To: design team
Subject: kick-off, six-axis robot arm for laser welding

Small sheet-metal shops ask us for a robot that carries a wobble laser head along flat seams while the welder loads the next fixture. We will build a six-axis arm with the head mounted on it, 300 a year. Cabinet, laser source and tables are separate.

**Work**
- Seams lie on tables 800 mm high, up to 1.4 m from the arm's upright axis, and are welded with the head plumb.
- Fixtures stand all round, so the arm must turn 150° either way. It must make a quarter turn at full reach with full payload in 1.2 s.
- Payload is 10 kg, head and bracket included, centred 100 mm in front of the tool face and 100 mm to its side.
- It must return to a point within ±0.1 mm, approached from the same side.

**Interfaces**
- The tool face follows ISO 9409-1-50-4-M6, as customers will fit other tools.
- The head weighs about 3.3 kg and takes four M6 screws on 84 x 72 mm. Fibre, gas, water and signal lines run to it.
- Supply is 220 V three-phase, 5 kW.

**Site**
- What stands on the floor must fit within 650 mm square. The whole may weigh 250 kg, the limit of our customers' lifting gear.
- Dusty indoor shops, 0 to 45 °C, IP40.
- A fitter must be able to replace a failed cable run on site without dismantling the arm's joints.

**Money and means**
The arm should sell for €14,000 without head and cabinet. We are machine builders who machine, assemble and buy in drives. We cannot grind gear teeth, and the tooling for any part has to pay for itself within one year's output.

---

**From the table to the arm's lengths**

The seam sets the geometry. With the head on its bracket, the nozzle tip is 420 mm from the tool face, and the tool face is 160 mm from the wrist centre. A plumb head over an 800 mm table therefore puts the wrist centre at 1,380 mm.

I take an upper arm of 675 mm and a forearm of 750 mm offset by 100 mm, with the shoulder 145 mm ahead of axis 1. The elbow stops 7° short of straight, so shoulder to wrist is at most 1,429 mm. The shoulder is 455 mm above the base's foot. Bolted to the floor, the arm would reach √(1,429² − 925²) + 145 = 1,234 mm at the wrist, and the nozzle 116 mm further: 1,350 mm, which is too short. On a stool 470 mm high the shoulder is at 925 mm and the nozzle reaches about 1,615 mm. A taller cast base would also do it, but a welded stool of 45 x 3 mm square tube and 10 mm plate needs no pattern.

At full reach the links and payload put about 70 kg·m ahead of axis 1. Some 200 kg acting at the edge of the feet, 0.28 m out, gives only 56 kg·m. The arm would tip, so the stool is anchored with four M16.

**Torque, axis by axis**

Until castings are weighed I estimate 25 kg for the upper arm, 19 for the elbow, 14 for forearm and fork, and 4 for the wrist. Stretched out level, axis 2 holds 9.81 × (25 × 0.25 + 19 × 0.72 + 14 × 1.17 + 4 × 1.51 + 10 × 1.69) = 580 N m. A 9.55 N m motor through a 101:1 cycloidal reducer at 0.8 efficiency gives 770 N m.

Two layouts were open here. A parallel link could bring motor and reducer 3 down to the shoulder and save 10.1 kg × 9.81 × 0.675 = 67 N m. Axis 2 has 190 N m spare, so I avoid the extra rods and bearings. Drive 3 sits at the elbow: it needs about 210 N m and has 265.

For axis 1, a quarter turn in 1.2 s takes 4.4 rad/s². The stretched arm has about 90 kg·m² about axis 1, so that is 390 N m, with the motor's own inertia on top. The rating is 490 N m and the peak 1,225.

The wrist could be driven from the elbow through nested shafts and bevel gears, but we cannot grind teeth. I put the motors where they work:

- Axis 4: a belt and a 50:1 strain wave reducer.
- Axis 5: a belt and an 80:1 one in a cheek of the fork.
- Axis 6: an 80:1 one straight on its motor.

The payload is 0.28 m from the wrist centre, and with the wrist's own weight that is 30 N m. Axis 5 gives 34. Axis 4 gives 39, held there by its driver. Axis 6 needs 9.8 N m and gives 18.

Reducer 4's own bearing carries the forearm. It sees about 150 N m of tilt at rest, against 580 allowed.

**Six motors' wires through a turning joint**

Turning 150° either way is awkward for cables. An outside loop at 150 mm radius would need nearly 0.8 m of slack sweeping round the turret, among fixtures. I run the wires up the middle of axis 1 instead, which needs a hollow reducer with the motor beside it.

The hollow unit is only 32.54:1, and the motor alone would give 9.55 × 32.54 × 0.8 = 249 N m. A spur pair of 36 and 96 teeth, module 1.5, brings the total to 86.8:1, and the reducer's 490 N m then becomes the limit. The teeth are hobbed and hardened but not ground, so I allow 0.15 mm of backlash. At a nozzle 1.6 m out that is 0.15 / 72 / 32.54 × 1,600 = 0.10 mm, which is why the approach side matters.

A fixed steel sleeve with a lip seal keeps gear grease off the wires. They twist 165° over 285 mm, or 580° per metre. The thickest bears 640.

Over axes 2 and 3 the wires lie in conduit that turns in swivel fittings. There are four harnesses, joined by plugs under the shoulder hatch, the elbow lid and the far wrist cover, so each is replaced alone. The head's lines stay outside, clipped once on the upper arm and gliding through two eyes.

**Links for 300 a year**

Pressure dies would not repay themselves on 300 arms, and large weldments would need straightening before machining. The links are sand castings with 1.5° of draft and 3 mm of stock on most machined faces.

Base and turret are iron. The turret is ductile because the stops strike it. Beyond the shoulder I use aluminium A356. Iron at the same walls would add about 18 kg to the upper arm, 10 kg to the elbow and 11 kg to forearm and fork. That is some 250 N m more on axis 2, which has 190 to spare.

The upper arm stands on one side, so the forearm folds past it and one hollow casting carries the harness. At x = 290 mm it is about 122 x 67 mm with 8 mm walls. The 410 N m there gives between 5 and 6 N/mm². The load hangs 148 mm to the side, and the 68 N m of twist adds under 1 N/mm² of shear. The forearm tube tapers to 76 mm outside, where 80 N m gives about 3.3 N/mm².

The fork holds the wrist from both sides: the reducer in one cheek, a hollow journal and thin bearing in the other.

Sheet and stool plates are laser-cut, round pieces turned, and the tool bracket sawn from bar. To hold the price, axes 1 and 2 share a motor, axes 4 and 5 share a motor plate and motor pulley, one cover fits both sides of the fork, and one bearing size serves turret and wrist.

**Stops and zero**

A polyurethane buffer on a 24 mm pin under the turret meets a steel block on the base at ±166°. In a crash the pin bends and is renewed. Pads stop axes 2 and 3 two degrees beyond their ranges. A 6 mm pin finds the zero of axes 1, 2, 3 and 5.

**Assembly and service**

Reducer 1, sleeve and base go into the turret from below, and that unit is bolted to the stool. Reducer 2, the large motors, the upper arm and the elbow follow. Fork and wrist body are built on the bench and joined to the forearm tube by four M8 driven from inside it. The tube then goes onto the roll collar. Harnesses and drive 6 follow, then covers, bracket and head. The connector plate draws out of the base with its earth bar and the encoder cells.

**Check against the memo**

- Seams at 1.4 m on an 800 mm table, head plumb: met, about 1.6 m.
- Turning 150° either way: met, 165°, for the arm and its own wires. How the head's outside lines follow is to be tested, once their 1.6 m from floor to clip has been laid out for both ends of the turn.
- Quarter turn in 1.2 s: met by calculation, 390 N m of 490 before motor inertia. To be timed.
- 10 kg at the stated offset: met at rest on all axes, with the estimated link masses. Axis 5 is tightest, 30 of 34 N m. In motion it isn't shown: each drive's peak and mean torque over a welding cycle have to be worked out.
- ±0.1 mm from the same side: to be tested.
- Tool face: met, with four M6 on 50 mm, a 31.5 mm recess, a 6 mm pin hole and a 63 mm rim. Over reducer 6 the flange is 78 mm across, and tools that centre on the rim would not fit over that. Its front 6 mm is therefore turned down to 63 mm, and the screws that hold it to reducer 6 are sunk behind that rim, through notches in its edge.
- Laser head: met, on its four M6 at 84 x 72 mm, with fibre, gas, water and signal lines led to it.
- Floor space: met, 569 mm square over the feet.
- 250 kg: met on estimate, 192 kg. My link-by-link sum comes to 211 kg, so the first arm must be weighed.
- 220 V, 5 kW: to be tested. The motors' ratings add up to 5.7 kW, but they do not all work at full load together. The draw of the hardest cycle, losses included, must be calculated before release; if it passes 5 kW, the controller must hold the drives back.
- 0 to 45 °C and IP40: to be tested.
- Cable run replaced on site: met for three of the four harnesses, missed for the wrist's. There the laser head comes off first with its bracket, and then drive 6, whole with its plate. The wrist body needs a screwed cover over motor 6's plugs and cable tie, so that drive 6 stays in; the casting's strength round the opening has to be worked out.
- €14,000: not costed. Sand castings, unground gears, the welded stool and the shared parts serve it. Parts and hours must be priced before release.
- Tooling repaid within a year: not shown. The patterns need quotes, each set against what it saves on 300 arms.

I accept these trade-offs:

- With this head on, axis 5 is limited to −115° to +50° and axis 6 to −70° to +35°, or the head would strike the wrist covers or the fork's hose eye.
- At top speed all six motors run above their rated speeds, motor 2 for one at about 2,910 rpm against 2,000, so only for short moves.
- The wires in axis 1 have a tenth of their twist limit in hand.

**Open points**

The model that follows still lacks two things, and both hold up its release:

- an earlier elbow stop: in the last degrees of the elbow's fold the wrist can meet the turret, and only the controller prevents it. The stop on that side must act before they touch; its angle has to be worked out for every lean of the arm and bend of the wrist, and costs some of the fold.
- the cover in the wrist body

design.py (build123d, millimetres) builds the pieces and their assembly, and ends with product, the parts list, where each made piece names the folder of its shop programs. Its other words: bodies: what moves as one, the first standing still; joins: how the copies of a body hold; joints: a tree, each at 0 in the pose drawn; couples: gears, screws, belts and cables; order: each copy with the way it comes from, and how far; show: about six seconds of the product at work; stands: false if it is held, hung or bolted down; mounted: what a wall, door or bench holds; in_place: wound, tied or threaded where it sits; yearly: how many are made in a year; spec: the ratings, loads, sizes and flows of such a product; drives: what moves each axis; tools: tool points with their payload; harnesses: wires and cables with their ends, holds and runs, cut to length; tolerances: datums, sizes and fits that matter, by piece. Part 1 of 5:

FILE: design.py
"""Six-axis welding robot on its stool, with a laser welding head.

Each link has a frame of its own: X forward along the link, Y across it, Z along its pitch axis, away from the motor covers.
Motors and reducers have z along their axis, from their seat toward their output.
"""

import math
from dataclasses import dataclass, replace
from functools import cache

from build123d import *


UP = (Align.CENTER, Align.CENTER, Align.MIN)
DOWN = (Align.CENTER, Align.CENTER, Align.MAX)
CENTRE = ((0, 0),)
PITCH = {3: 0.5, 4: 0.7, 5: 0.8, 6: 1, 8: 1.25, 10: 1.5, 12: 1.75}  # ISO 261 coarse
CLEARANCE = {3: 3.4, 4: 4.5, 5: 5.5, 6: 6.6, 8: 9, 10: 11, 12: 13.5, 16: 18}  # ISO 273
HEAD = {3: 5.5, 4: 7, 5: 8.5, 6: 10, 8: 13, 10: 16, 12: 18, 16: 24}  # ISO 4762
HEX_KEY = {3: 2.5, 4: 3, 5: 4, 6: 5, 8: 6, 10: 8, 12: 10, 16: 14}
COUNTERBORE = {3: 6.5, 4: 8, 5: 10, 6: 11, 8: 15, 10: 18, 12: 20}
DRAFT = 1.5  # degrees, on all patterns
STOCK = 3  # on cast faces that are machined
FIT, MILLED_FIT = 0.04, 0.1  # taken off a pilot's diameter
PRESS, PRESS_IN_ALLOY, SEAL_PRESS, END_PLAY = 0.03, 0.045, 0.2, 0.5  # interference of bearings and lip seal; room behind a ring that slides
LEAD_IN = 0.5
PIN, PIN_LONG, PIN_HALF = 6, 12, 6.2  # dowels, each shut in between two blind holes, and the pin that finds an axis's zero
NOTCH = 3  # the width of the key that finds the zero of axis 4
SMALL_SOCKET, MINI_FIT = (10.2, 7.2, 6), (14.1, 9.9, 9)  # the room for a Micro-Fit 2x3 or JST PHD 2x4 plug, and for a Mini-Fit 2x3


def polar(r, angle):
    return r * math.cos(math.radians(angle)), r * math.sin(math.radians(angle))


def ring(circle, count, start=0):
    return tuple(polar(circle / 2, start + 360 * k / count) for k in range(count))


def corners(x, y):
    return (x, y), (-x, y), (-x, -y), (x, -y)


def oblong(x, y, length, width, r):
    """The corner circles of a rounded rectangle."""
    return tuple((x + u, y + v, r) for u, v in corners(length / 2 - r, width / 2 - r))


def facing_x(x, y=0, z=0, way=1):
    return Plane((x, y, z), x_dir=(0, 1, 0), z_dir=(way, 0, 0))


def facing_y(y, x=0, z=0, way=1):
    return Plane((x, y, z), x_dir=(1, 0, 0), z_dir=(0, way, 0))


def facing_z(z, x=0, y=0, way=1):
    return Plane((x, y, z), x_dir=(1, 0, 0), z_dir=(0, 0, way))


def slanted(x, y, z, angle):
    """A plane that holds the Z direction, with its normal at that angle from X."""
    return Plane((x, y, z), x_dir=polar(1, angle - 90), z_dir=polar(1, angle))


def swung(circles, angle, x=0, y=0):
    """Circles (x, y, radius) turned about the origin, which then moves to x, y."""
    return [(x + p.X, y + p.Y, r) for u, v, r in circles for p in [Vector(u, v).rotate(Axis.Z, angle)]]


def flipped(circles):
    return tuple((x, -y, r) for x, y, r in reversed(circles))


def within(frame, plane):
    return Plane(frame.location * plane.location)


def under(plane, depth):
    """The floor of a recess that goes so deep into the face on which a motor stands."""
    return within(plane, facing_z(depth, way=-1))


@dataclass(frozen=True)
class Seat:
    """Round cuts with a flat floor: a bore, a recess, a spot face or plain holes."""

    floor: Plane
    d: float
    height: float
    spots: tuple = CENTRE
    lead_in: bool = False

    def cut(self):
        with Locations(self.floor), Locations(*self.spots):
            Cylinder(self.d / 2, self.height, align=UP, mode=Mode.SUBTRACT)
        if self.lead_in:
            with Locations(self.floor.offset(self.height)):
                Cone(self.d / 2 - LEAD_IN, self.d / 2 + LEAD_IN, 2 * LEAD_IN, align=DOWN, mode=Mode.SUBTRACT)


@dataclass(frozen=True)
class Flat:
    """A milled face, with the cutter's radius in its corners."""

    floor: Plane
    length: float
    width: float
    height: float
    radius: float = 10

    def cut(self):
        with BuildSketch(self.floor) as field:
            RectangleRounded(self.length, self.width, self.radius)
        extrude(field.sketch, self.height, mode=Mode.SUBTRACT)


@dataclass(frozen=True)
class Screws:
    """A pattern of screws: the face under their heads, and the grip from there to the tapped piece."""

    seat: Plane
    spots: tuple
    d: int
    length: int
    grip: float
    sunk: float = 0  # depth of the counterbore
    through: float = 0  # wall that the thread runs right through
    fine: float = 0  # pitch, if not coarse
    wide: float = 0  # clearance hole, if not of the medium series

    @property
    def clearance(self):
        return self.wide or CLEARANCE[self.d]

    @property
    def pitch(self):
        return self.fine or PITCH[self.d]

    @property
    def thread_depth(self):
        return self.through + 2.5 * self.pitch if self.through else math.ceil(self.length - self.grip + 2 * self.pitch)

    @property
    def drill_depth(self):
        return math.ceil(self.thread_depth + 2 * self.pitch)

    def on(self, frame):
        return replace(self, seat=within(frame, self.seat))

    def over_washer(self):
        thick = CARRIER_WASHERS[self.d][2]
        return replace(self, seat=self.seat.offset(thick), grip=self.grip + thick)

    def places(self, below=0):
        return [self.seat.location * Pos(x, y, -below) for x, y in self.spots]

    def clear(self):
        with Locations(*self.places()):
            Cylinder(self.clearance / 2, self.grip, align=DOWN, mode=Mode.SUBTRACT)
            if self.sunk:
                Cylinder(COUNTERBORE[self.d] / 2, self.sunk, align=UP, mode=Mode.SUBTRACT)

    def tap(self):
        with Locations(*self.places(self.grip)):
            Cylinder(self.d / 2, self.drill_depth, align=DOWN, mode=Mode.SUBTRACT)

    def threads(self):
        ends = zip(self.places(self.grip), self.places(self.grip + (self.through or self.thread_depth)))
        return [{"male": False, "d": self.d, "pitch": self.pitch, "from": point(a), "to": point(b)} for a, b in ends]


@dataclass(frozen=True)
class Servo:
    """An AC servo motor with brake and absolute encoder."""

    frame: int
    flange: int
    body: int  # length to the encoder's cap
    length: int
    pilot: int
    pilot_high: float
    circle: int
    screw: int
    shaft: int
    shaft_long: int
    key: int  # DIN 6885
    key_top: float  # from the axis
    rear_sockets: bool = False
    shoulder: float = 3  # of the shaft, above the pilot
    power_socket: tuple = SMALL_SOCKET

    @property
    def hub_seat(self):
        return self.pilot_high + self.shoulder

    @property
    def sockets(self):
        """The mouths of the power and the encoder socket on the cap of a small frame."""
        return [facing_z(-self.length - 4, 0, y, -1) if self.rear_sockets else facing_x(0.35 * self.frame + 6, y, 11 - self.length)
                for y in (-self.power_socket[0] / 2 - 1.4, 6.5)]


@dataclass(frozen=True)
class Reducer:
    """A closed reducer with its own output bearing and lip seal."""

    outside: int
    flange: int
    pilot: int
    depth: float  # of the pilot, below the seat
    nose: int  # the case above the flange
    output: int
    face: int  # the output's, above the seat
    bore: float
    ratio: float


def pin_holes(face, depth=PIN_HALF, spots=CENTRE):
    """Reamed holes for dowels or for the zero pin."""
    return Seat(face.offset(-depth), PIN, depth, spots)


def sealed_seat(face, d, depth):
    """The bore for a reducer's pilot, chamfered under the recess of its O-ring."""
    return Seat(face.offset(-depth), d, depth - CORD_DEPTH, lead_in=True)


def beside(seat, floor, length):
    """The cutter's way along a seat that stands upright, from above it down to z = floor."""
    return Flat(Plane((*point(seat.location, z=11)[:2], floor), x_dir=seat.z_dir.rotate(Axis.Z, 90)), length, 22, 2 * (seat.origin.Z - floor) + 6)


def point(frame, x=0, y=0, z=0):
    return [round(v, 3) for v in (frame * Pos(x, y, z)).position]


def way(frame, x=0, y=0, z=0):
    return [round(v, 6) for v in ((frame * Pos(x, y, z)).position - frame.position).normalized()]


def belt_centres(small, large, teeth):
    r1, r2, centres = small * BELT_PITCH / math.tau, large * BELT_PITCH / math.tau, teeth * BELT_PITCH / 4
    for _ in range(20):
        lean = math.asin((r2 - r1) / centres)
        centres = (teeth * BELT_PITCH - r2 * (math.pi + 2 * lean) - r1 * (math.pi - 2 * lean)) / (2 * math.cos(lean))
    return centres


# ---------------------------------------------------------------- Axes and pose
SHOULDER_X, SHOULDER_Y = 145, 455  # axis 2: ahead of axis 1, above the foot
ARM_LENGTH = 675  # axis 2 to axis 3
ELBOW_OFFSET = 100  # axis 3 to axis 4
FOREARM_LENGTH = 750  # axis 3 to the wrist centre
FLANGE_X = 160  # wrist centre to the tool face
SWING, LEAN, DROOP, ROLL, BEND = 2.5, 17, 22, 8, 51
SHOULDER_RANGE, ELBOW_RANGE = (-95, 70), (-85, 75)  # forward and down are negative
OVERRUN = 2  # from the end of these ranges to the buffers

# ---------------------------------------------------------------- Motors and reducers
SERVO_130 = Servo(130, 12, 140, 185, 110, 6, 145, 8, 22, 55, 6, 13.5)
SERVO_80 = Servo(80, 8, 155, 185, 70, 3, 90, 6, 19, 35, 6, 12, power_socket=MINI_FIT)
SERVO_60_LONG = Servo(60, 7, 112, 138, 50, 3, 70, 5, 14, 30, 5, 9, rear_sockets=True)
SERVO_60 = replace(SERVO_60_LONG, body=88, length=114)
SERVO_40 = Servo(40, 5, 82, 105, 30, 2.5, 46, 4, 8, 25, 3, 5.2, shoulder=0.5)
POWER_SOCKET, ENCODER_SOCKET = (92, -88), (62, -165)  # on a 130 frame: out from the axis, along it
PLUG_NUT, PLUG_SHELL, PLUG_THREAD, PLUG_KNEE, PLUG_LEG, PLUG_TURN = 37, 33, 28, 31, 50, 35  # the angled plugs, which are turned toward the junction box
PLUG_MOUTH = (11.5, 20)  # the conduit ends in it
DUST_CAP, DUST_CAP_AT, TETHER = (36, 12), (11, -30, 28), (5, 2)  # each plug's cap hangs beside it on a strap
MOTOR_OWN_SCREWS = (Screws(facing_z(-0.85 * SERVO_130.body, way=-1), ring(137, 4, 31), 5, 4, 0),  # of a 130 frame's brake, and of its cap
                    Screws(facing_z(-SERVO_130.body, way=-1), ring(107, 4, 45), 3, 4, 0))

REDUCER_1 = Reducer(222, 54, 182, 10, 182, 160, 62, 50, 32.54)
REDUCER_2 = Reducer(222, 20, 182, 30, 182, 160, 40, 36, 101)
REDUCER_3 = Reducer(159, 20, 130, 28, 130, 112, 36, 32, 105)
REDUCER_4 = Reducer(142, 9, 100, 27.5, 115, 96, 21, 29, 50)  # its bearing carries the forearm: 145 N m at rest
REDUCER_5 = Reducer(95, 8, 74, 25.5, 74, 62, 19, 21, 80)
REDUCER_6 = Reducer(100, 8, 70, 14, 78, 70, 38, 8, 80)
INPUT_4, INPUT_5 = 42, 34  # the hollow input shafts' ends
INPUT_END = 7.5  # how far they stand out
INPUT_GEAR_NOSE = 27  # beyond the motor's shaft
CORD, CORD_ROOM, CORD_DEPTH = 2, 5.4, 1.6  # O-rings round the pilots, and their recess

CASE_1 = Screws(facing_z(REDUCER_1.flange), tuple(p for k, p in enumerate(ring(204, 16)) if k % 4), 8, 70, REDUCER_1.flange)
CASE_2 = Screws(facing_z(11.5), ring(204, 16, 11.25), 8, 25, 11.5, sunk=8.5)
CASE_3 = Screws(facing_z(13.5), ring(145, 16, 11.25), 6, 25, 13.5, sunk=6.5)
CASE_4 = Screws(facing_z(REDUCER_4.flange), ring(132, 12, 15), 5, 20, REDUCER_4.flange)
CASE_5 = Screws(facing_z(0, way=-1), ring(84, 12), 3, 14, REDUCER_5.flange, through=7)
CASE_6 = Screws(facing_z(3.8), ring(89, 8, 22.5), 4, 12, 3.8, sunk=4.2)
OUTPUT_1 = Screws(facing_z(REDUCER_1.face + 18), ring(128, 12, 15), 10, 35, 18)
OUTPUT_2 = replace(OUTPUT_1, seat=facing_z(REDUCER_2.face + OUTPUT_1.grip))
OUTPUT_3 = Screws(facing_z(REDUCER_3.face + 13), ring(88, 12, 15), 8, 25, 13)
OUTPUT_4 = Screws(facing_z(REDUCER_4.face + 12), ring(80, 12), 5, 20, 12)
OUTPUT_5 = Screws(facing_z(REDUCER_5.face + 6), ring(46, 8, 22.5), 4, 12, 6)
OUTPUT_6 = Screws(facing_z(REDUCER_6.face + 8.5), ring(60, 8, 22.5), 4, 16, 8.5, sunk=10.5)  # their heads lie behind the tool flange's rim
GREASE_WAY, GREASE_WAY_AT, GREASE_RING = 6, 50, 8  # down through reducer 1's carrier, and the O-ring at its mouth
PLUG = Screws(Plane.XY, CENTRE, 10, 8, 0, through=20, fine=1)  # DIN 908
PLUG_RING = (10.2, 14, 1)  # DIN 7603 A
REGISTER = 2  # how deep the small outputs sit in what they carry
OUTPUT_5_NOSE = (34, 4)  # it centres the wrist body

# ---------------------------------------------------------------- Stool
STOOL, STOOL_HIGH, STOOL_PLATE = 460, 470, 10
TUBE, TUBE_WALL, TUBE_CORNER = 45, 3, 4.5
LEG_AT = (STOOL - TUBE) / 2
LEG_LONG, RAIL_LONG = STOOL_HIGH - 2 * STOOL_PLATE, STOOL - 2 * TUBE
RAIL_LEVELS = (85, STOOL_HIGH - STOOL_PLATE - TUBE / 2)
ANCHOR_OUT, FOOT_R, ANCHOR_HOLE, VENT = 53, 24, 18, 12
ANCHOR_SPOTS, ANCHORED = ((ANCHOR_OUT, 0), (0, ANCHOR_OUT)), (1, 0, 0, 1)  # the lobe of each foot that takes its anchor

# ---------------------------------------------------------------- Base (z up from its foot)
BOLT_AT, BASE_FOOT, BASE_PAD = 160, 24, 27
BOLT_SPOTS = corners(BOLT_AT, BOLT_AT)
BASE_FLARE = ((174, 20), (141, 70), (120, 144))  # radius, height
BASE_SHOULDER, BASE_WALL = 162, 8
BOX_BACK, BOX_HALF, BOX_TOP = 240, 84, 134
BOX_WINDOW, BOX_ROOF = (144, 96), 19  # the roof carries the stop of axis 1
TURRET_UNDER = 240
BASE_SEAT = TURRET_UNDER - REDUCER_1.face
BASE_TOP, BASE_DECK = BASE_SEAT + 4, BASE_SEAT - OUTPUT_1.grip
AXIS_1_IN_BASE = facing_z(TURRET_UNDER, way=-1)
BOX_FACE = facing_x(BOX_BACK, 0, BOX_TOP / 2)
STOP_SIZE, STOP_FACE = (80, 30, 78), facing_z(BOX_TOP + 3, 174)
STOP_SCREWS = Screws(facing_z(50), ((-12, 0), (22, 0)), 12, 70, 50, sunk=28, through=BOX_ROOF + 3)
ZERO_1_AT = 142  # a pin drops through the turret's tail into the stop block
STOP_ZERO = pin_holes(facing_z(STOP_SIZE[2], ZERO_1_AT - STOP_FACE.origin.X), 10)
DRAIN = replace(PLUG, through=0).on(facing_y(90, 0, BASE_SEAT - 7.5))  # under reducer 1
FLARE_PLUG = Screws(Plane((*polar(157.5, 207.5), 41.5), z_dir=(*polar(0.8, 207.5), 0.6)), CENTRE, 8, 8, 0, through=BASE_WALL)
PLATE_SIZE, PLATE_THICK = (156, 126), 2
PLATE_SCREWS = Screws(facing_z(PLATE_THICK), corners(70, 55), 4, 12, PLATE_THICK)
SOCKET_AT, SOCKET_CUT, SOCKET_FLANGE, SOCKET_BODY = (0, 26), (112, 35), (140, 43), (120, 43)  # heavy-duty housing, size 24 B, for six modules
SOCKET_SCREWS = Screws(facing_z(PLATE_THICK + 4, *SOCKET_AT), corners(65, 16), 4, 12, PLATE_THICK + 4)
SOCKET_DEEP, SOCKET_HIGH, HOOD_HIGH, HOOD_GLAND = 6, 29, 85, 14
HOOD_ENTRIES = ((12, SOCKET_AT[1]), (-36, SOCKET_AT[1] - 6))  # of the power cable and of the encoders' cable
HOOD_THREAD = (16, 1.5, 8)  # of the second gland: diameter, pitch, length
BOARD_AT, BOARD_SIZE, BOARD_THICK, BOARD_LIFT = (0, -26), (104, 40), 1.6, 8
BOARD_SPOTS, CELL_SPOTS, CELL_PEGS = corners(48, 16), ((12, 9.2), (12, -9.2)), ((-2.75, -6), (-49.25, 6))  # Keystone 2460 holders
EARTH_WASHER, EARTH_LUG = (5.3, 10, 0.6), 1  # DIN 6798 A
LEDGE_X = 130  # a ledge in the box, which a driver reaches through the window
EARTH_FACE, PANEL_EARTH_FACE = facing_x(LEDGE_X, -48, 55), facing_z(0, -62, -26, -1)
EARTH_SCREW = Screws(EARTH_FACE.offset(EARTH_WASHER[2] + EARTH_LUG), CENTRE, 5, 12, EARTH_WASHER[2] + EARTH_LUG)
EARTH_STUD = Screws(under(PANEL_EARTH_FACE, -PLATE_THICK), CENTRE, 5, 12, PLATE_THICK)
# The connector plate carries the harness's tie and the earth bar on a bracket, and comes out of the base with them
CLIP_FINGER, CLIP_OUT, CLIP_HIGH, CLIP_WIDE, CLIP_THICK = 8, 48, 120, 12, 5
TIE_AT, TIE_NOTCH, TIE_SPOTS = CLIP_HIGH - 6, 6, (-7.5, 7.5)  # two round notches keep the tie on the bracket
BASE_BRACKET_FACE = facing_z(0, 0, 1, -1)
BRACKET_SCREWS = Screws(facing_z(-PLATE_THICK, CLIP_OUT, way=-1), ((0, 0), (-14, 0)), 4, 8, PLATE_THICK, through=CLIP_THICK)
EARTH_BAR, EARTH_WAYS, EARTH_PITCH = (8, 80, 9), 10, 6
EARTH_BAR_FACE = facing_x(CLIP_FINGER + CLIP_THICK, 0, 58)
EARTH_BAR_SCREWS = Screws(facing_z(EARTH_BAR[2]), ((0, -35), (0, 35)), 4, 14, EARTH_BAR[2], through=CLIP_THICK)
BASE_CUTS = {
    "foot": Flat(facing_z(0, 22, 0, -1), 500, 430, 2 * STOCK, 40),
    "deck": Seat(facing_z(BASE_DECK, way=-1), 166, STOCK),
    "top": Seat(facing_z(BASE_TOP), 190, STOCK),
    "carrier seat": Seat(facing_z(BASE_SEAT), REDUCER_1.output, BASE_TOP - BASE_SEAT, lead_in=True),
    "bolt pads": Seat(facing_z(BASE_PAD), 72, STOCK, BOLT_SPOTS),
    "pad holes": Seat(facing_z(0), 8, BASE_PAD, tuple((x - math.copysign(22, x), y) for x, y in BOLT_SPOTS)),
    "bolt holes": Seat(facing_z(0), CLEARANCE[16], BASE_PAD, BOLT_SPOTS),
    "stop slot": Flat(STOP_FACE, 98, STOP_SIZE[1] + 0.2, STOCK),
    "ledge": Flat(facing_x(LEDGE_X, -43, 71), 40, 72, STOCK),
    "grease O-ring": Seat(facing_z(BASE_SEAT - CORD_DEPTH, 0, GREASE_WAY_AT), GREASE_RING + 2 * CORD, CORD_DEPTH),
    "grease way": Seat(facing_z(DRAIN.seat.origin.Z - GREASE_WAY / 2, 0, GREASE_WAY_AT), GREASE_WAY, 10),
    "drain way": Seat(DRAIN.seat.offset(GREASE_WAY_AT - DRAIN.seat.origin.Y), GREASE_WAY, 30),
    "drain face": beside(DRAIN.seat, BASE_SHOULDER + 1, 90),
    "box face": Flat(BOX_FACE, 200, 170, 8, 25),
}

# ---------------------------------------------------------------- Turret (Y up from the base's foot)
DRUM_R, DRUM_TOP, SKIRT_R, SKIRT_TOP = 120, 320, 131, 254
CHEEK_R, CHEEK_NEAR, CHEEK_FAR = 122, -18, 55
GEAR_MODULE, PINION_TEETH, WHEEL_TEETH = 1.5, 36, 96
BACKLASH = 0.075  # off each gear's teeth: the mesh bears 0.21 of radial error, and hardening, the pilot's place and its play make 0.16
MOTOR_1_X, MOTOR_1_Z = polar(GEAR_MODULE * (PINION_TEETH + WHEEL_TEETH) / 2, 255)
MOTOR_1_Y, MOTOR_2_Z = 350, -20
AXIS_1 = facing_y(TURRET_UNDER, way=-1)
AXIS_2 = facing_z(38, SHOULDER_X, SHOULDER_Y)
MOTOR_1 = facing_y(MOTOR_1_Y, MOTOR_1_X, MOTOR_1_Z, -1).rotated((0, 180, 0))
MOTOR_2 = facing_z(MOTOR_2_Z, SHOULDER_X, SHOULDER_Y).rotated((0, 0, -90))
SUN_TOP, WHEEL_TO, BEARING_AT, SEAL_AT, SLEEVE_TOP = 38, 52, 57, 69, 84  # above the turret's underside
BEARING, SEAL = (60, 78, 10), (50, 72, 8)  # bore, outside, width
SUN, WHEEL_BORE = 70, 54
WHEEL_SCREWS = Screws(facing_z(-SUN_TOP - 8.5, way=-1), ring(96, 6), 5, 20, 8.5, sunk=5.5, through=12)
SLEEVE_BORE, SLEEVE_FLANGE, CABLE_MOUTH = 44, (76, 5), 22
GROMMET, GROMMET_AT, GROMMET_RING = (15, SEAL[0] + 4, 16), 330, 35  # bore, hole, height: it grips the wires at the top of axis 1
GROMMET_FLANGE = (59, 7)  # the junction box presses on it
SLEEVE_RING, SLEEVE_GROOVE, CABLE_EDGE = 47, (52, 52 + CORD_ROOM / 2), 1  # its O-ring seals in the carrier
SLEEVE_SCREWS = Screws(facing_z(REDUCER_1.face + SLEEVE_FLANGE[1]), ring(64, 4, 45), 4, 12, SLEEVE_FLANGE[1])
PINION_HUB, PINION_FROM, PINION_TEETH_FROM, PINION_TO = 38, SERVO_130.hub_seat, 57, 73
PINION_SEAT, WASHER = SERVO_130.shaft_long + 2, (30, 4)
PINION_SCREW = Screws(facing_z(PINION_SEAT + WASHER[1]), CENTRE, 6, 20, WASHER[1] + 2)
SWING_BUFFER, SWING_BUFFER_FACE = (44, 48), facing_y(TURRET_UNDER, 152, 0, -1)
STOP_PIN, STOP_PIN_SUNK, STOP_PIN_NECK = 24, 26, (28, 8)  # the buffer's pin stands in a socket; in a crash it bends, and is renewed
BUFFER_WASHER = (8.4, 35, 2)
SWING_BUFFER_SCREW = Screws(facing_z(SWING_BUFFER[1] + BUFFER_WASHER[2]), CENTRE, 8, 90, BUFFER_WASHER[2] + SWING_BUFFER[1] + STOP_PIN_SUNK + 1)
NOSE = (141, 264, 26)  # the round at the foot of the cheek's front edge
FRONT_EDGE = math.degrees(math.atan2(SHOULDER_Y - NOSE[1], SHOULDER_X - NOSE[0])
                          - math.acos((NOSE[2] - CHEEK_R) / math.dist(NOSE[:2], (SHOULDER_X, SHOULDER_Y))))  # that edge's normal, from X
PAD_BUFFER = (44, 22, 18)
PAD_BUFFER_SCREWS = Screws(facing_z(6), ((-11, 0), (11, 0)), 5, 16, 6, sunk=12)
FRONT_BUFFER_FACE = within(slanted(*NOSE[:2], 0, FRONT_EDGE), facing_z(NOSE[2] - 3, -112, -40))  # a second guard, beyond the forward stop
# Both stops of axis 2 press a pad flat against a post behind the cheek: the arm's lug from above, and its tail from below
ARM_LUG_X, ARM_LUG_HALF, ARM_TAIL_X, ARM_TAIL_HALF, ARM_TAIL_ANGLE = 139, 27, 124, 25, 214  # the tail's width takes in its pad
LUG_AT_STOP, TAIL_AT_STOP = 90 + SHOULDER_RANGE[1] + OVERRUN, 90 + SHOULDER_RANGE[0] - OVERRUN + ARM_TAIL_ANGLE
POST_PADS, POST_TOP = 79, 103
REAR_BUFFER_FACE, TAIL_STOP_FACE = (
    within(facing_z(POST_PADS, SHOULDER_X, SHOULDER_Y).rotated((0, 0, angle)), Plane((x, y, 0), x_dir=(0, 0, 1), z_dir=(0, -y, 0)))
    for angle, x, y in ((LUG_AT_STOP, ARM_LUG_X, ARM_LUG_HALF + PAD_BUFFER[2]), (TAIL_AT_STOP, ARM_TAIL_X, -ARM_TAIL_HALF)))
POST = (*swung([(112, 46, 5), (152, 46, 5), (141, 71, 5)], LUG_AT_STOP, SHOULDER_X, SHOULDER_Y), *swung([(136, -26, 5), (117, -26, 5)], TAIL_AT_STOP, SHOULDER_X, SHOULDER_Y))
SHOULDER_BUFFER_FACES = (FRONT_BUFFER_FACE, REAR_BUFFER_FACE)
ZERO_2_AT = 135  # a pin goes through the ear on the cheek into the arm's lug
TURRET_PLUGS = [replace(PLUG, through=25).on(facing_z(MOTOR_2_Z, SHOULDER_X + 80, SHOULDER_Y, -1)), PLUG.on(facing_z(MOTOR_1_Z - 46, MOTOR_1_X, 322, -1))]
GLAND, GLAND_THREAD, GLAND_NUT = 32, 12, (38, 6)  # M32 x 1.5
GLAND_HIGH = 26  # of the swivel fittings, in which the conduits over axes 2 and 3 turn
FITTING_LONG, ARM_CONDUIT, MOTOR_CONDUIT = 18, (17, 23), (7, 10)  # the conduits' bores and outsides
# The wires part in a closed box over axis 1, and leave it in conduit
JUNCTION_FACE = facing_y(MOTOR_1_Y)
JUNCTION_XS, JUNCTION_YS, JUNCTION_ZS, JUNCTION_CORNER = (-31, 28.5), (-36, 28.5), (2, 54), 31
JUNCTION_FOOT, JUNCTION_SOLE, JUNCTION_ROOM = -76, -35, Seat(facing_z(51, way=-1), 48, 51)
JUNCTION_SCREWS = Screws(facing_z(10, -59.5, 12.5), corners(9.5, 8.5), 5, 20, 10)
JUNCTION_GLAND = Screws(facing_y(JUNCTION_YS[0], -3, 26, -1), CENTRE, GLAND, GLAND_THREAD, 0, through=22, fine=1.5)
JUNCTION_OUTLETS = {f"{kind} {n}": Screws(slanted(x, y, z, angle), CENTRE, 12, 7, 0, through=through, fine=1.5)
                    for n, (x, y), angle, through in ((1, (JUNCTION_XS[0], -12), 180, 14), (2, polar(JUNCTION_CORNER, 45), 45, 8))
                    for kind, z in (("power", 26), ("encoder", 44))}
P_CLIP_BAND, HOSE_BUNDLE, ARM_BUNDLE, WRIST_BUNDLE, HAND_BUNDLE = 2, 18, 12, 8, 6
P_CLIP_SCREW = Screws(facing_z(3, 19), CENTRE, 5, 12, 3)


def motor_screws(motor, length, **more):
    return Screws(facing_z(-motor.flange, way=-1), ring(motor.circle, 2 if motor.frame < 60 else 4, 45), motor.screw, length, motor.flange, **more)


def input_gear_screw(motor):
    return Screws(facing_z(motor.shaft_long + INPUT_GEAR_NOSE), CENTRE, 6, 40, INPUT_GEAR_NOSE)


MOTOR_130_SCREWS, MOTOR_80_SCREWS = motor_screws(SERVO_130, 25), motor_screws(SERVO_80, 16)
MOTOR_1_SCREWS = replace(MOTOR_130_SCREWS, through=17).on(MOTOR_1)
MOTOR_60_SCREWS, MOTOR_40_SCREWS = motor_screws(SERVO_60, 12, through=5), motor_screws(SERVO_40, 12, through=8)
TURRET_CUTS = {
    "underside": Flat(facing_y(TURRET_UNDER, 15, 0, -1), 360, 340, 7, 25),
    "reducer 1 seat": sealed_seat(AXIS_1, REDUCER_1.pilot, REDUCER_1.depth + 2),
    "reducer 1 O-ring": Seat(AXIS_1.offset(-CORD_DEPTH), REDUCER_1.pilot + CORD_ROOM, CORD_DEPTH),
    "bearing seat": Seat(AXIS_1.offset(-BEARING_AT - BEARING[2] - END_PLAY), BEARING[1], 12 + END_PLAY, lead_in=True),
    "seal seat": Seat(AXIS_1.offset(-SEAL_AT - SEAL[2]), SEAL[1], 10),
    "sleeve hole": Seat(AXIS_1.offset(-SEAL_AT - SEAL[2] - 30), GROMMET[1], 30),
    "pin socket": Seat(SWING_BUFFER_FACE.offset(-STOP_PIN_SUNK - 1), STOP_PIN, STOP_PIN_SUNK + 1, lead_in=True),
    "motor 1 pad": Flat(facing_y(MOTOR_1_Y, MOTOR_1_X, -106), 200, 170, 7, 40),
    "junction box pad": Flat(facing_y(MOTOR_1_Y, -71, -8), 74, 48, 7, 8),
    "motor 1 pilot": Seat(under(MOTOR_1, 7), SERVO_130.pilot, 7),
    "motor 1 O-ring": Seat(under(MOTOR_1, CORD_DEPTH), SERVO_130.pilot + CORD_ROOM, CORD_DEPTH),
    "pinion pocket": Seat(under(MOTOR_1, PINION_TO + 4), 66, PINION_TO - 3),
    "motor 2 pad": Flat(under(MOTOR_2, 0), 170, 210, STOCK, 25),
    "motor 2 O-ring": Seat(under(MOTOR_2, CORD_DEPTH), SERVO_130.pilot + CORD_ROOM, CORD_DEPTH),
    "plug face": Seat(TURRET_PLUGS[1].seat, 18, 4),
    "reducer 2 flange": Seat(AXIS_2, REDUCER_2.outside + 1, 18),
    "reducer 2 seat": sealed_seat(AXIS_2, REDUCER_2.pilot, REDUCER_2.depth + 3),
    "reducer 2 O-ring": Seat(AXIS_2.offset(-CORD_DEPTH), REDUCER_2.pilot + CORD_ROOM, CORD_DEPTH),
    "motor 2 pilot": Seat(MOTOR_2.offset(-1), SERVO_130.pilot, 27),  # right through, so that it is cut with the reducer's seat
    "front buffer pad": Flat(Plane(point(FRONT_BUFFER_FACE.location, 0, 17, 11), x_dir=FRONT_BUFFER_FACE.x_dir), 76, 22, 34),
    "rear buffer pad": beside(REAR_BUFFER_FACE, CHEEK_FAR + 1, 60),
    "tail stop": beside(TAIL_STOP_FACE, CHEEK_FAR + 1, 60),
    "pin holes": Seat(facing_y(TURRET_UNDER), 8, DRUM_TOP + 3 - TURRET_UNDER, ((57, -85), (-100, -20))),
    "skirt hole": Seat(facing_z(-136, 41, 254, -1), 6, 16),
    "lug hole": Seat(facing_z(-130, -90, 258, -1), 6, 16),
    "zero hole 1": pin_holes(facing_y(TURRET_UNDER, -ZERO_1_AT, 0, -1), 18),
    "zero hole 2": pin_holes(facing_z(-3, SHOULDER_X, SHOULDER_Y + ZERO_2_AT, -1), 39),
}

# ---------------------------------------------------------------- Upper arm
ARM_INNER, ARM_PARTING, ARM_OUTER, ARM_WALL = 115, 148, 182, 8
ARM_OUTLINE = ((0, 0, 113), (290, -561, -500), (545, -204, -150), (ARM_LENGTH, 0, 83), (545, 204, -150), (290, 561, -500))
AXIS_2_IN_ARM, AXIS_3 = facing_z(AXIS_2.origin.Z), facing_z(58)
AXIS_3_IN_ARM = facing_z(AXIS_3.origin.Z, ARM_LENGTH)
HUB_2_END, HUB_3_END = 60, 81
WEB_STOCK = 2 * STOCK  # the hubs' rings are fed through their webs
ARM_HATCH, HATCH_THICK = ARM_OUTER + 2, 3
HATCH_2, HATCH_3 = (154, 184), (110, 138)  # opening, cover
HATCH_2_FACE, HATCH_3_FACE = facing_z(ARM_HATCH), facing_z(ARM_HATCH, ARM_LENGTH)
HATCH_2_SCREWS, HATCH_3_SCREWS = (Screws(facing_z(HATCH_THICK), ring(sum(h) / 2, 6), 4, 12, HATCH_THICK, through=10) for h in (HATCH_2, HATCH_3))
HATCH_2_GLAND, HATCH_3_GLAND = (0, 50), (0, 0)
ARM_LUG_END, ARM_TAIL_TOP = 42, 106
ARM_TAIL = oblong(ARM_TAIL_X - 6, PAD_BUFFER[2] / 2, 36, 2 * ARM_TAIL_HALF - PAD_BUFFER[2], 3)
ARM_TAIL_SIDE = within(facing_z(ARM_TAIL_TOP).rotated((0, 0, ARM_TAIL_ANGLE)),  # the pad lies on the tail's drafted side
                       Plane((ARM_TAIL_X, PAD_BUFFER[2] - ARM_TAIL_HALF, 0), x_dir=(0, 0, 1), z_dir=(0, -1, 0)).rotated((DRAFT, 0, 0)))
TAIL_BUFFER_FACE = within(ARM_TAIL_SIDE, facing_z(0, 1 - PAD_BUFFER[0] / 2))
ELBOW_BUFFER, ELBOW_BUFFER_AT = (52, 24, 18), 104
ELBOW_CORE, ELBOW_CORE_SUNK = (36, 18, 16), 8
ELBOW_BUFFER_SCREWS = Screws(facing_z(11), PAD_BUFFER_SCREWS.spots, 6, 30, 11 + ELBOW_CORE_SUNK, sunk=5)
ZERO_3_ANGLE, ZERO_3_AT = 170, 94  # on the elbow: a pin goes through its rear stop into the arm's hub
ELBOW_BUFFER_FACE = facing_z(ARM_INNER - 1, ARM_LENGTH - ELBOW_BUFFER_AT, 0, -1).rotated((0, 0, 90))
ARM_PLUGS = [replace(PLUG, through=s.grip - 3).on(s.seat) for s in (OUTPUT_2.on(AXIS_2_IN_ARM), OUTPUT_3.on(AXIS_3_IN_ARM))]
ARM_CLIP_SCREW = replace(P_CLIP_SCREW, through=10)
ARM_CLIP_FACES = [facing_z(ARM_HATCH, x, y).rotated((0, 0, turn)) for x, y, turn in ((190, -22, 10), (626, -66, 215))]  # the second is on an ear
HUB_CLIP_FACE = within(OUTPUT_2.on(AXIS_2_IN_ARM).seat, facing_z(0, 36)).rotated((0, 0, 90))
CARRIER_RING = 56  # the O-rings that keep the grease from the carriers' screws
CARRIER_WASHERS = {10: (10.5, 20, 2), 8: (8.4, 16, 1.6)}  # ISO 7089
ARM_EARTH_FACE = within(OUTPUT_2.on(AXIS_2_IN_ARM).seat, facing_z(0, -20, -36))
ARM_EARTH_SCREW = replace(EARTH_SCREW, seat=ARM_EARTH_FACE.offset(EARTH_SCREW.grip))
ARM_CUTS = {
    "hub 2": Seat(facing_z(HUB_2_END, way=-1), 224, STOCK),
    "carrier 2 seat": Seat(under(AXIS_2_IN_ARM, REDUCER_2.face), REDUCER_2.output, 18, lead_in=True),
    "hub 3": Seat(facing_z(HUB_3_END, ARM_LENGTH, way=-1), 166, STOCK),
    "carrier 3 seat": Seat(under(AXIS_3_IN_ARM, REDUCER_3.face), REDUCER_3.output, 13, lead_in=True),
    "carrier 2 O-ring": Seat(under(AXIS_2_IN_ARM, REDUCER_2.face + CORD_DEPTH), CARRIER_RING + 2 * CORD, CORD_DEPTH),
    "carrier 3 O-ring": Seat(under(AXIS_3_IN_ARM, REDUCER_3.face + CORD_DEPTH), CARRIER_RING + 2 * CORD, CORD_DEPTH),
    "buffer pad": Flat(ELBOW_BUFFER_FACE, 72, 42, STOCK),
    "buffer pocket": Flat(ELBOW_BUFFER_FACE.offset(-ELBOW_CORE_SUNK), ELBOW_CORE[0] + MILLED_FIT, ELBOW_CORE[1] + MILLED_FIT, ELBOW_CORE_SUNK, 4),
    "zero hole 2": pin_holes(facing_z(ARM_LUG_END, ZERO_2_AT, 0, -1), 14),
    "zero hole 3": pin_holes(slanted(ARM_LENGTH, 0, ZERO_3_AT, ZERO_3_ANGLE - 90).offset(80), 11),
    "gate": Flat(facing_z(ARM_INNER + 10, -122), 22, 80, 50),
    "hatch 2": Seat(HATCH_2_FACE, 198, STOCK),
    "hatch 3": Seat(HATCH_3_FACE, 150, STOCK),
    "web 2": Seat(OUTPUT_2.on(AXIS_2_IN_ARM).seat, 150, WEB_STOCK + 1),
    "web 3": Seat(OUTPUT_3.on(AXIS_3_IN_ARM).seat, 106, WEB_STOCK + 1),
    "clip pads": Seat(facing_z(ARM_HATCH), 60, STOCK, tuple(tuple(point(f.location, 10)[:2]) for f in ARM_CLIP_FACES)),
}

# ---------------------------------------------------------------- Belts, HTD 5M
BELT_PITCH, BELT_WIDE, BELT_BACK, BELT_LAND = 5, 9, 1.2, 0.57
BELT_AT = 22.5  # from a motor's flange
GROOVE_R, GROOVE_DEEP, GROOVE_FLANK, GROOVE_TIP = 1.6, 2.2, 6, 0.5  # root radius, depth, the flanks' lean and the tip radius of an HTD 5M groove
PULLEY_WIDE, PULLEY_RECESS = 11, 4.5
MOTOR_TEETH, ROLL_TEETH, BEND_TEETH, ROLL_BELT, BEND_BELT = 30, 45, 30, 63, 90
ROLL_CENTRES, BEND_CENTRES = belt_centres(MOTOR_TEETH, ROLL_TEETH, ROLL_BELT), belt_centres(MOTOR_TEETH, BEND_TEETH, BEND_BELT)
MOTOR_PLATE, TENSION = MOTOR_60_SCREWS.through, 3  # thickness, length of the slots' travel
MOTOR_PLATE_SPOTS = corners(12, 41)
CAPTIVE_WASHER = (10, 1)  # outside, thickness: it spans a slot of the motor plate
SET_SCREW = Screws(facing_x(SERVO_60.key_top + 8, 0, 10.5), CENTRE, 5, 8, 0)  # bears on the key


def pulley_face(reducer):
    return -reducer.depth - INPUT_END - PULLEY_WIDE + PULLEY_RECESS


def pulley_screws(reducer, end):
    return Screws(facing_z(pulley_face(reducer), way=-1), ring(end - 6.5, 6), 3, 10, PULLEY_WIDE - PULLEY_RECESS)


ROLL_PULLEY_SCREWS, BEND_PULLEY_SCREWS = pulley_screws(REDUCER_4, INPUT_4), pulley_screws(REDUCER_5, INPUT_5)

# ---------------------------------------------------------------- Elbow housing
ELBOW_FRONT, ELBOW_NEAR, ELBOW_FAR, ELBOW_WALL = 175, -100, 78, 7
ELBOW_ROWS = ((-80, 30, 226, 77, 4), (-43, 0, 228, 77, 4), (-6, -40, 230, 77, 4), (31, -56, 230, 76, 4), (68, -44, 227, 75, 3.9),
              (105, -12, 221, 75, 3.5), (142, 13, 205, 74.5, 2.7), (179, 24, 177, 74, 2))  # x, bottom, top, half width, fullness
BARREL = ((-2, -1, 93), (40, 135, 45), (-50, 56, 56))
BARREL_FAR = ((0, 0, 88), (37, 132, 38), (-48, 54, 50))
BARREL_NEAR = ((-9, -5, 80), (33, 119, 32), (-47, 51, 48))
COVER_CAP, COVER_HIGH, COVER_WALL = ((-22, -3, 55), (7, 78, 15), (-42, 33, 35)), 104, 4.5
COVER_CREASES = ((24, ((-11, -5, 77), (32, 117, 31), (-46, 48, 47))), (42, ((-13, -5, 74), (20, 96, 28), (-45, 45, 46))),
                 (92, ((-20, -4, 65), (12, 86, 23), (-42, 37, 43))))  # height, outline: the shoulder of its nose and the bevel of its crown
LID_ANGLE = 141
LID_FACE = slanted(-43, 153, 0, LID_ANGLE)
LID_OUTLINE = ((78, 36, 28), (22, 12, 70), (-66, 32, 50), (-66, -32, 50), (22, -12, 70), (78, -36, 28))
LID_OPENING = ((76, 34, 16), (46, 46, 23), (-66, 32, 38), (-66, -32, 38), (46, -46, 23), (76, -34, 16))
LID_SEAT = ((7, 0), (-8, 0.3), (-24, 3), (-40, 10), (-56, 22))  # height, inset: the seat runs out into the housing
LID_LEDGE = 14  # the height of the rim from which its dome rises
LID_DOME = ((-2, -107, 102, 76, 3), (12, -104, 100, 74, 3), (25, -94, 96, 68, 2.9), (36, -72, 90, 59, 2.7), (44, -40, 81, 45, 2.4),
            (49, -4, 68, 26, 2.1), (50.5, 20, 52, 11, 2))  # height, back, front, half width, fullness
COVER_SEAT = 5  # under the cover screws' heads
COVER_SCREWS = Screws(facing_z(COVER_SEAT), ((62, -58), (54, 45), (-26, -115), (-86, -16)), 4, 12, COVER_SEAT)
COVER_FACE = facing_z(ELBOW_NEAR, way=-1)
LID_SCREWS = Screws(facing_z(COVER_SEAT), ((0, 76), (0, -76), (98, 42), (98, -42), (-109, 40), (-109, -40)), 4, 12, COVER_SEAT)
AXIS_4 = facing_x(ELBOW_FRONT, ELBOW_OFFSET)
MOTOR_3 = facing_z(11).rotated((0, 0, 90))
MOTOR_4 = within(AXIS_4, facing_z(pulley_face(REDUCER_4) + PULLEY_WIDE / 2 - BELT_AT, ROLL_CENTRES))
ROLL_PLATE_SCREWS = Screws(facing_z(0, way=-1), MOTOR_PLATE_SPOTS, 5, 14, MOTOR_PLATE)
ELBOW_GLAND = Screws(facing_z(ELBOW_FAR - 2, -38, 104), CENTRE, GLAND, GLAND_THREAD, 0, through=8, fine=1.5)
ELBOW_CLIP_FACE = facing_z(MOTOR_3.origin.Z, 18, 95, -1).rotated((0, 0, -90))
ZERO_SCREW = Screws(facing_x(ELBOW_FRONT, 188), CENTRE, 5, 12, 0)
ELBOW_PLUG = replace(PLUG, through=17).on(facing_z(MOTOR_3.origin.Z, -20, 55, -1))
HOLD_DOWN = replace(FLARE_PLUG, seat=facing_z(ELBOW_FAR), spots=((35, 120), (0, 100)), through=11)  # the housing is screwed down by them while both seats of axis 3 are finished
ELBOW_PADS = ((46, 240), (114, 231))  # x, top
BELT_WINDOW = replace(ELBOW_GLAND, seat=facing_z(ELBOW_FAR - 4, MOTOR_4.origin.X + BELT_AT, 120), through=6)  # the belt's span is seen and plucked through it
ELBOW_STOP = tuple((ELBOW_BUFFER_AT + x, ELBOW_BUFFER[0] / 2 + y, r) for x, y, r in ((-6, 6, 9), (6, 6, 9), (-8, 38, 12)))  # at the buffer's end
ELBOW_STOP_WEB, ELBOW_STOP_TOP = ((74, 30, 8), (100, 38, 10), (94, 54, 8), (68, 56, 8)), ARM_INNER - 4
ELBOW_STOPS, ELBOW_STOP_WEBS = ((swung(plan, 270 - ELBOW_RANGE[0] + OVERRUN), swung(flipped(plan), 270 - ELBOW_RANGE[1] - OVERRUN))
                                for plan in (ELBOW_STOP, ELBOW_STOP_WEB))

ELBOW_CUTS = {
    "reducer 3 flange": Seat(AXIS_3, REDUCER_3.outside + 1, 21),
    "reducer 3 seat": sealed_seat(AXIS_3, REDUCER_3.pilot, REDUCER_3.depth + 2),
    "reducer 3 O-ring": Seat(AXIS_3.offset(-CORD_DEPTH), REDUCER_3.pilot + CORD_ROOM, CORD_DEPTH),
    "motor 3 pilot": Seat(under(MOTOR_3, 21), SERVO_80.pilot, 21),
    "gland face": Seat(ELBOW_GLAND.seat, 46, 9),
    "window face": Seat(BELT_WINDOW.seat, 48, STOCK),
    "zero hole 3": pin_holes(slanted(0, 0, ZERO_3_AT, ZERO_3_ANGLE).offset(124), 36),
    "zero notch 4": Flat(facing_x(ELBOW_FRONT - 2, 177), 10, NOTCH, 2, 1.25),
    "cover face": Flat(facing_z(ELBOW_NEAR, -12, 33, -1), 200, 270, STOCK, 25),
    "motor 3 seat": Flat(under(MOTOR_3, 0), 88, 88, STOCK + 1),
    "clip pad": Seat(ELBOW_CLIP_FACE, 36, STOCK + 1, ((12, 0),)),
    "plug face": Seat(ELBOW_PLUG.seat, 26, STOCK + 1),
    "motor 3 O-ring": Seat(under(MOTOR_3, CORD_DEPTH), SERVO_80.pilot + CORD_ROOM, CORD_DEPTH),
    "front": Flat(facing_x(ELBOW_FRONT, 112), 210, 180, 9, 25),
    "reducer 4 seat": Seat(AXIS_4.offset(-REDUCER_4.depth - 1), REDUCER_4.pilot, REDUCER_4.depth + 1, lead_in=True),
    "lid face": Flat(LID_FACE, 240, 190, 7, 25),
    "motor 4 seat": Flat(under(MOTOR_4, MOTOR_PLATE), 50, 102, STOCK + 1),
}

# ---------------------------------------------------------------- Forearm (z along axis 4, from reducer 4's seat)
COLLAR_D, COLLAR_FROM, COLLAR_TO, COLLAR_SKIRT, COLLAR_BORE = 148, 1, 56, 120, 100
COLLAR_LIP = (REDUCER_4.outside + 1, REDUCER_4.flange + 6.5)  # bore and depth of the lip over the reducer's flange
COLLAR_NOTCH = Flat(facing_z(COLLAR_FROM + 4, COLLAR_D / 2 - 1, 0, -1), 10, NOTCH, 4, 1.25)
TUBE_END = 340
TUBE_PROFILE = ((75, 74), (61, 92), (50, 124), (38, 302))  # radius, z
TUBE_SQUARE, TUBE_FLANGE, TUBE_SPIGOT, TUBE_BORE, SPIGOT = 46, 28, 33, 26, 4  # spigots and bore
ROOT_SCREWS = Screws(facing_z(COLLAR_TO + 18), ring(128, 6), 6, 30, 18, sunk=30, wide=7)  # their counterbores run out in the flare
NECK_SCREWS = Screws(facing_z(TUBE_END - TUBE_FLANGE, way=-1), ring(44, 4, 45), 8, 45, TUBE_FLANGE)  # driven through the tube from its root
NECK_SEATS = Seat(NECK_SCREWS.seat, 48, 14, ring(11, 4, 45))
ROOT_DOWEL, NECK_DOWEL = facing_z(COLLAR_TO, *polar(63, 30)), facing_z(TUBE_END, 0, 37)  # they clock tube and fork
TUBE_CUTS = {"neck seats": NECK_SEATS, "root dowel": pin_holes(under(ROOT_DOWEL, 0)), "neck dowel": pin_holes(NECK_DOWEL)}
LINER, LINER_FROM, LINER_FLANGE = (23, 27), -52, (48, 4)
LINER_SCREWS = Screws(OUTPUT_4.seat.offset(LINER_FLANGE[1]), ring(39, 3), 3, 10, LINER_FLANGE[1], through=12)

# ---------------------------------------------------------------- Fork and wrist (from the wrist centre)
WRIST_HALF, FORK_GAP, FORK_SEAT, FORK_HALF, FORK_WALL = 53, 55, 62, 102, 7  # seat and wall
FORK_OUTLINE = ((0, 0, 69), (-152, 0, 60))
FORK_CROTCH, SIDE_COVER_HIGH = -105, 20
AXIS_4_IN_FORK = facing_x(ELBOW_FRONT - FOREARM_LENGTH)
FORK_BACK = AXIS_4_IN_FORK.origin.X + TUBE_END
AXIS_5 = facing_z(-FORK_SEAT - REDUCER_5.flange)
MOTOR_5 = within(AXIS_5, facing_z(pulley_face(REDUCER_5) + PULLEY_WIDE / 2 + BELT_AT, -BEND_CENTRES, way=-1)).rotated((0, 0, 90))
BEND_PLATE_FACE = facing_z(MOTOR_5.origin.Z, -BEND_CENTRES, way=-1)
BEND_PLATE_SCREWS = Screws(facing_z(MOTOR_PLATE), MOTOR_PLATE_SPOTS, 5, 14, MOTOR_PLATE)
SIDE_FACES = [facing_z(side * FORK_HALF, way=side) for side in (-1, 1)]
SIDE_SCREWS = Screws(facing_z(COVER_SEAT), ((64, 0), (-4, 64), (-155, 55), (-207, 0), (-155, -55), (-4, -64)), 4, 12, COVER_SEAT)
JOURNAL, JOURNAL_BORE, JOURNAL_FLANGE = 66, 50, (90, 5)
JOURNAL_SCREWS = Screws(facing_z(FORK_SEAT + JOURNAL_FLANGE[1]), ring(79, 4, 45), 4, 12, JOURNAL_FLANGE[1], through=7)
FORK_PAD = facing_y(67, -146).rotated((0, 90, 0))
FORK_CLIP_FACE = facing_z(FORK_SEAT + 8, -92, -22).rotated((0, 0, 90))
FORK_EARTH_FACE = facing_z(FORK_CLIP_FACE.origin.Z, -88, 36)
FORK_EARTH_SCREW = replace(EARTH_SCREW, seat=FORK_EARTH_FACE.offset(EARTH_SCREW.grip), through=FORK_EARTH_FACE.origin.Z - FORK_GAP)
ZERO_5_AT = (polar(53, 45),)  # under the far cover, a pin goes through the cheek into the wrist body
FORK_CUTS = {
    "near rim": Flat(facing_z(-FORK_HALF, -72, way=-1), 310, 160, STOCK, 25),
    "reducer 5 flange": Seat(facing_z(-FORK_SEAT, way=-1), REDUCER_5.outside + 3, 4),
    "reducer 5 seat": Seat(facing_z(1 - FORK_GAP, way=-1), REDUCER_5.nose, 8, lead_in=True),
    "motor 5 seat": Flat(BEND_PLATE_FACE, 50, 97, STOCK, 8),
    "far rim": Flat(facing_z(FORK_HALF, -72), 310, 160, STOCK, 25),
    "journal flange": Seat(facing_z(FORK_SEAT), JOURNAL_FLANGE[0] + 3, 4),
    "journal seat": Seat(facing_z(FORK_GAP - 1), JOURNAL, 8, lead_in=True),
    "clip pad": Seat(FORK_CLIP_FACE, 50, STOCK, ((10, 0),)),
    "earth pad": Seat(FORK_EARTH_FACE, 26, STOCK),
    "zero hole 5": pin_holes(facing_z(FORK_SEAT + 2), 10, ZERO_5_AT),
    "dowel": pin_holes(within(AXIS_4_IN_FORK, under(NECK_DOWEL, 0))),
    "neck": Flat(facing_x(FORK_BACK, way=-1), 124, 124, 6, 25),
    "spigot seat": Seat(facing_x(FORK_BACK + SPIGOT + 1, way=-1), TUBE_SPIGOT, SPIGOT + 1, lead_in=True),
    "cable way": Seat(facing_x(FORK_BACK + 52, way=-1), TUBE_BORE, 47),
    "top pad": Flat(facing_x(FORK_PAD.origin.X + 22, FORK_PAD.origin.Y + 11, way=-1), 22, 100, 44),
}
WRIST_R, WRIST_FRONT, WRIST_PLATE, WRIST_PLATE_THICK = 66, 80, (112, 104), 10
AXIS_6 = facing_x(FLANGE_X - 57)
MOTOR_6 = facing_z(WRIST_FRONT - AXIS_6.origin.X)  # in the frame of axis 6
WRIST_DOWELS = ((46, 0), (-46, 0))  # they set axis 6 on the wrist centre
WRIST_PLATE_SCREWS = Screws(facing_z(MOTOR_6.origin.Z + 4.5), corners(46, 43), 5, 12, 4.5, sunk=5.5)
HUB_SCREW = Screws(facing_y((SERVO_40.shaft - FIT / 2) / 2 + 3, 0, MOTOR_6.origin.Z + 5.4), CENTRE, 3, 3, 0, through=3)  # bears on motor 6's shaft
HUB_ACCESS = Screws(facing_y(WRIST_PLATE[1] / 2, 0, HUB_SCREW.seat.origin.Z), CENTRE, 5, 8, 0)  # closes the key's way to it
WRIST_CUTS = {
    "near side": Flat(facing_z(-WRIST_HALF, 10, way=-1), 190, 160, STOCK, 25),
    "output seat": Seat(facing_z(REGISTER - WRIST_HALF, way=-1), REDUCER_5.output + 1, REGISTER),
    "output pilot": Seat(under(OUTPUT_5.on(AXIS_5).seat, 0), OUTPUT_5_NOSE[0], OUTPUT_5.grip, lead_in=True),  # right through, so that it is bored with the bearing's seat
    "far side": Flat(facing_z(WRIST_HALF, 10), 190, 160, STOCK, 25),
    "bearing seat": Seat(facing_z(WRIST_HALF - BEARING[2]), BEARING[1] - PRESS_IN_ALLOY, BEARING[2], lead_in=True),
    "far opening": Seat(facing_z(37), BEARING[1] - 5, 6),
    "web": Seat(OUTPUT_5.on(AXIS_5).seat, 58, STOCK + 1),
    "front": Flat(facing_x(WRIST_FRONT), 150, 140, 7, 25),
    "dowels": pin_holes(facing_x(WRIST_FRONT), spots=WRIST_DOWELS),
    "zero hole 5": pin_holes(facing_z(WRIST_HALF), 8, ZERO_5_AT),
}
WRIST_PLATE_CUTS = {
    "reducer 6 seat": sealed_seat(Plane.XY, REDUCER_6.pilot, REDUCER_6.depth + 1),
    "reducer 6 O-ring": Seat(facing_z(-CORD_DEPTH), REDUCER_6.pilot + CORD_ROOM, CORD_DEPTH),
    "motor 6 O-ring": Seat(under(MOTOR_6, CORD_DEPTH), SERVO_40.pilot + CORD_ROOM, CORD_DEPTH),
    "dowels": pin_holes(under(MOTOR_6, 0), spots=WRIST_DOWELS),
    "motor 6 pilot": Seat(MOTOR_6.offset(-1), SERVO_40.pilot, 9),
    "key way": Seat(HUB_SCREW.seat.offset(6), CLEARANCE[3], 39),
}

# ---------------------------------------------------------------- Tool (z out of the flange, x toward the head)
FLANGE_D, FLANGE_FACE = 78, FLANGE_X - AXIS_6.origin.X
FLANGE_RECESS, FLANGE_RIM, FLANGE_CIRCLE, PIN_DEEP = (31.5, 6), (63, 6), 50, 8  # ISO 9409-1-50-4-M6: its recess, rim, screws and pin
PIN_SEAT, CENTRING_LONG = 4.2, 10  # how deep the dowel and the centring boss stand in the bracket, and that boss's length
CENTRING_D = FLANGE_RECESS[0] - FIT / 2
CENTRING_SEAT = Seat(facing_z(PIN_SEAT, way=-1), FLANGE_RECESS[0], PIN_SEAT, lead_in=True)
BRACKET_THICK, BRACKET_BACK, BRACKET_FRONT, BRACKET_SIDES, BRACKET_LONG, BAR = 8, -38, 62, (-98, 68), 200, 20
BRACKET_MID = sum(BRACKET_SIDES) / 2
TOOL_SCREWS = Screws(facing_z(BRACKET_THICK), ring(FLANGE_CIRCLE, 4, 45), 6, 16, BRACKET_THICK)
MARK_SCREWS = Screws(facing_y(1 - FLANGE_D / 2, 0, FLANGE_FACE - 9, -1), ((-3, 0), (3, 0)), 3, 5, 0)
BAR_TOP_SCREWS = Screws(facing_z(BRACKET_THICK + 17, BRACKET_FRONT - BAR / 2, BRACKET_MID), ((0, -35), (0, 35)), 6, 25, 17, sunk=3, through=BRACKET_THICK)
BAR_SIDE_SCREWS = Screws(facing_x(BRACKET_FRONT - 17, BRACKET_MID, BRACKET_THICK + BAR / 2, -1), ((-58, 0), (58, 0)), 6, 25, 17, sunk=3, through=BRACKET_THICK)
HEAD_SCREWS = Screws(facing_x(BRACKET_FRONT, -8, 138, -1), corners(42, 36), 6, 16, BRACKET_THICK)
HEAD_BACK, HEAD_STEP, HEAD_FRONT, HEAD_SIDES, HEAD_TOP, HEAD_LEDGE, HEAD_BOTTOM = 81, 170, 196, (-68, 56), 80, 122, 188
NOZZLE_AT, COLLIMATOR_AT, NOZZLE_TIP = (116, 38), (160, 17), 420
HEAD_PLUGS, GAS_AT = ((126, -48), (154, -48)), (92, 0)
CAMERA, CAMERA_FOOT, CAMERA_CAP, CAMERA_PLUG, CAMERA_TOP = (42, 42, 48), -20, 7, -84, -108
FIBRE_PLUG_FOOT, FIBRE_PLUG_TOP = -18, -86
GUARD_STRAIGHT, GUARD_BEND, GUARD_ANGLE, GUARD_COILS = 20, 48, 55, 9  # the fibre's kink guard leans away from the wrist
GUARD_END = (COLLIMATOR_AT[0] + GUARD_BEND - polar(GUARD_BEND, GUARD_ANGLE)[0], COLLIMATOR_AT[1], FIBRE_PLUG_TOP - GUARD_STRAIGHT - polar(GUARD_BEND, GUARD_ANGLE)[1])
GUARD_OUT = Vector(0, 0, -1).rotate(Axis.Y, -GUARD_ANGLE)
WATER_AT = ((HEAD_STEP + 13, 2), (HEAD_STEP + 13, 32))
PLUG_WATER_OUT, PLUG_WATER_Z, PLUG_WATER_HIGH = 20, -30, 17  # the elbow fittings of the fibre plug's water jacket
PLUG_WATER_FACES = [facing_z(PLUG_WATER_Z, *COLLIMATOR_AT).rotated((0, 0, angle)) for angle in (0, 235)]
WATER_PORTS = [point(face.location, PLUG_WATER_OUT, 0, -PLUG_WATER_HIGH) for face in PLUG_WATER_FACES]
GUIDE_BORE, GUIDE_RING, GUIDE_EYE = 30, 10, (0, 11, 27)  # the eyes in which the head's lines slide
FLANGE_CUTS = {
    "pin hole": Seat(facing_z(FLANGE_FACE - PIN_DEEP, FLANGE_CIRCLE / 2), PIN, PIN_DEEP),
    "zero flat": Flat(MARK_SCREWS.seat, 40, 44, 2, 5),
}

# ---------------------------------------------------------------- The links' frames
BASE = Pos(0, 0, STOOL_HIGH)
TURRET = BASE * Rot(0, 0, SWING) * Plane((0, 0, 0), x_dir=(-1, 0, 0), z_dir=(0, 1, 0)).location
ARM = TURRET * Pos(SHOULDER_X, SHOULDER_Y) * Rot(0, 0, 90 - LEAN)
ELBOW = ARM * Pos(ARM_LENGTH, 0) * Rot(0, 0, -90 - DROOP)
FORK = ELBOW * Pos(FOREARM_LENGTH, ELBOW_OFFSET) * Rot(-ROLL, 0, 0)
FOREARM = FORK * AXIS_4_IN_FORK.location
WRIST = FORK * Rot(0, 0, -BEND)
HAND = WRIST * AXIS_6.location
TOOL = HAND * Pos(0, 0, FLANGE_FACE)
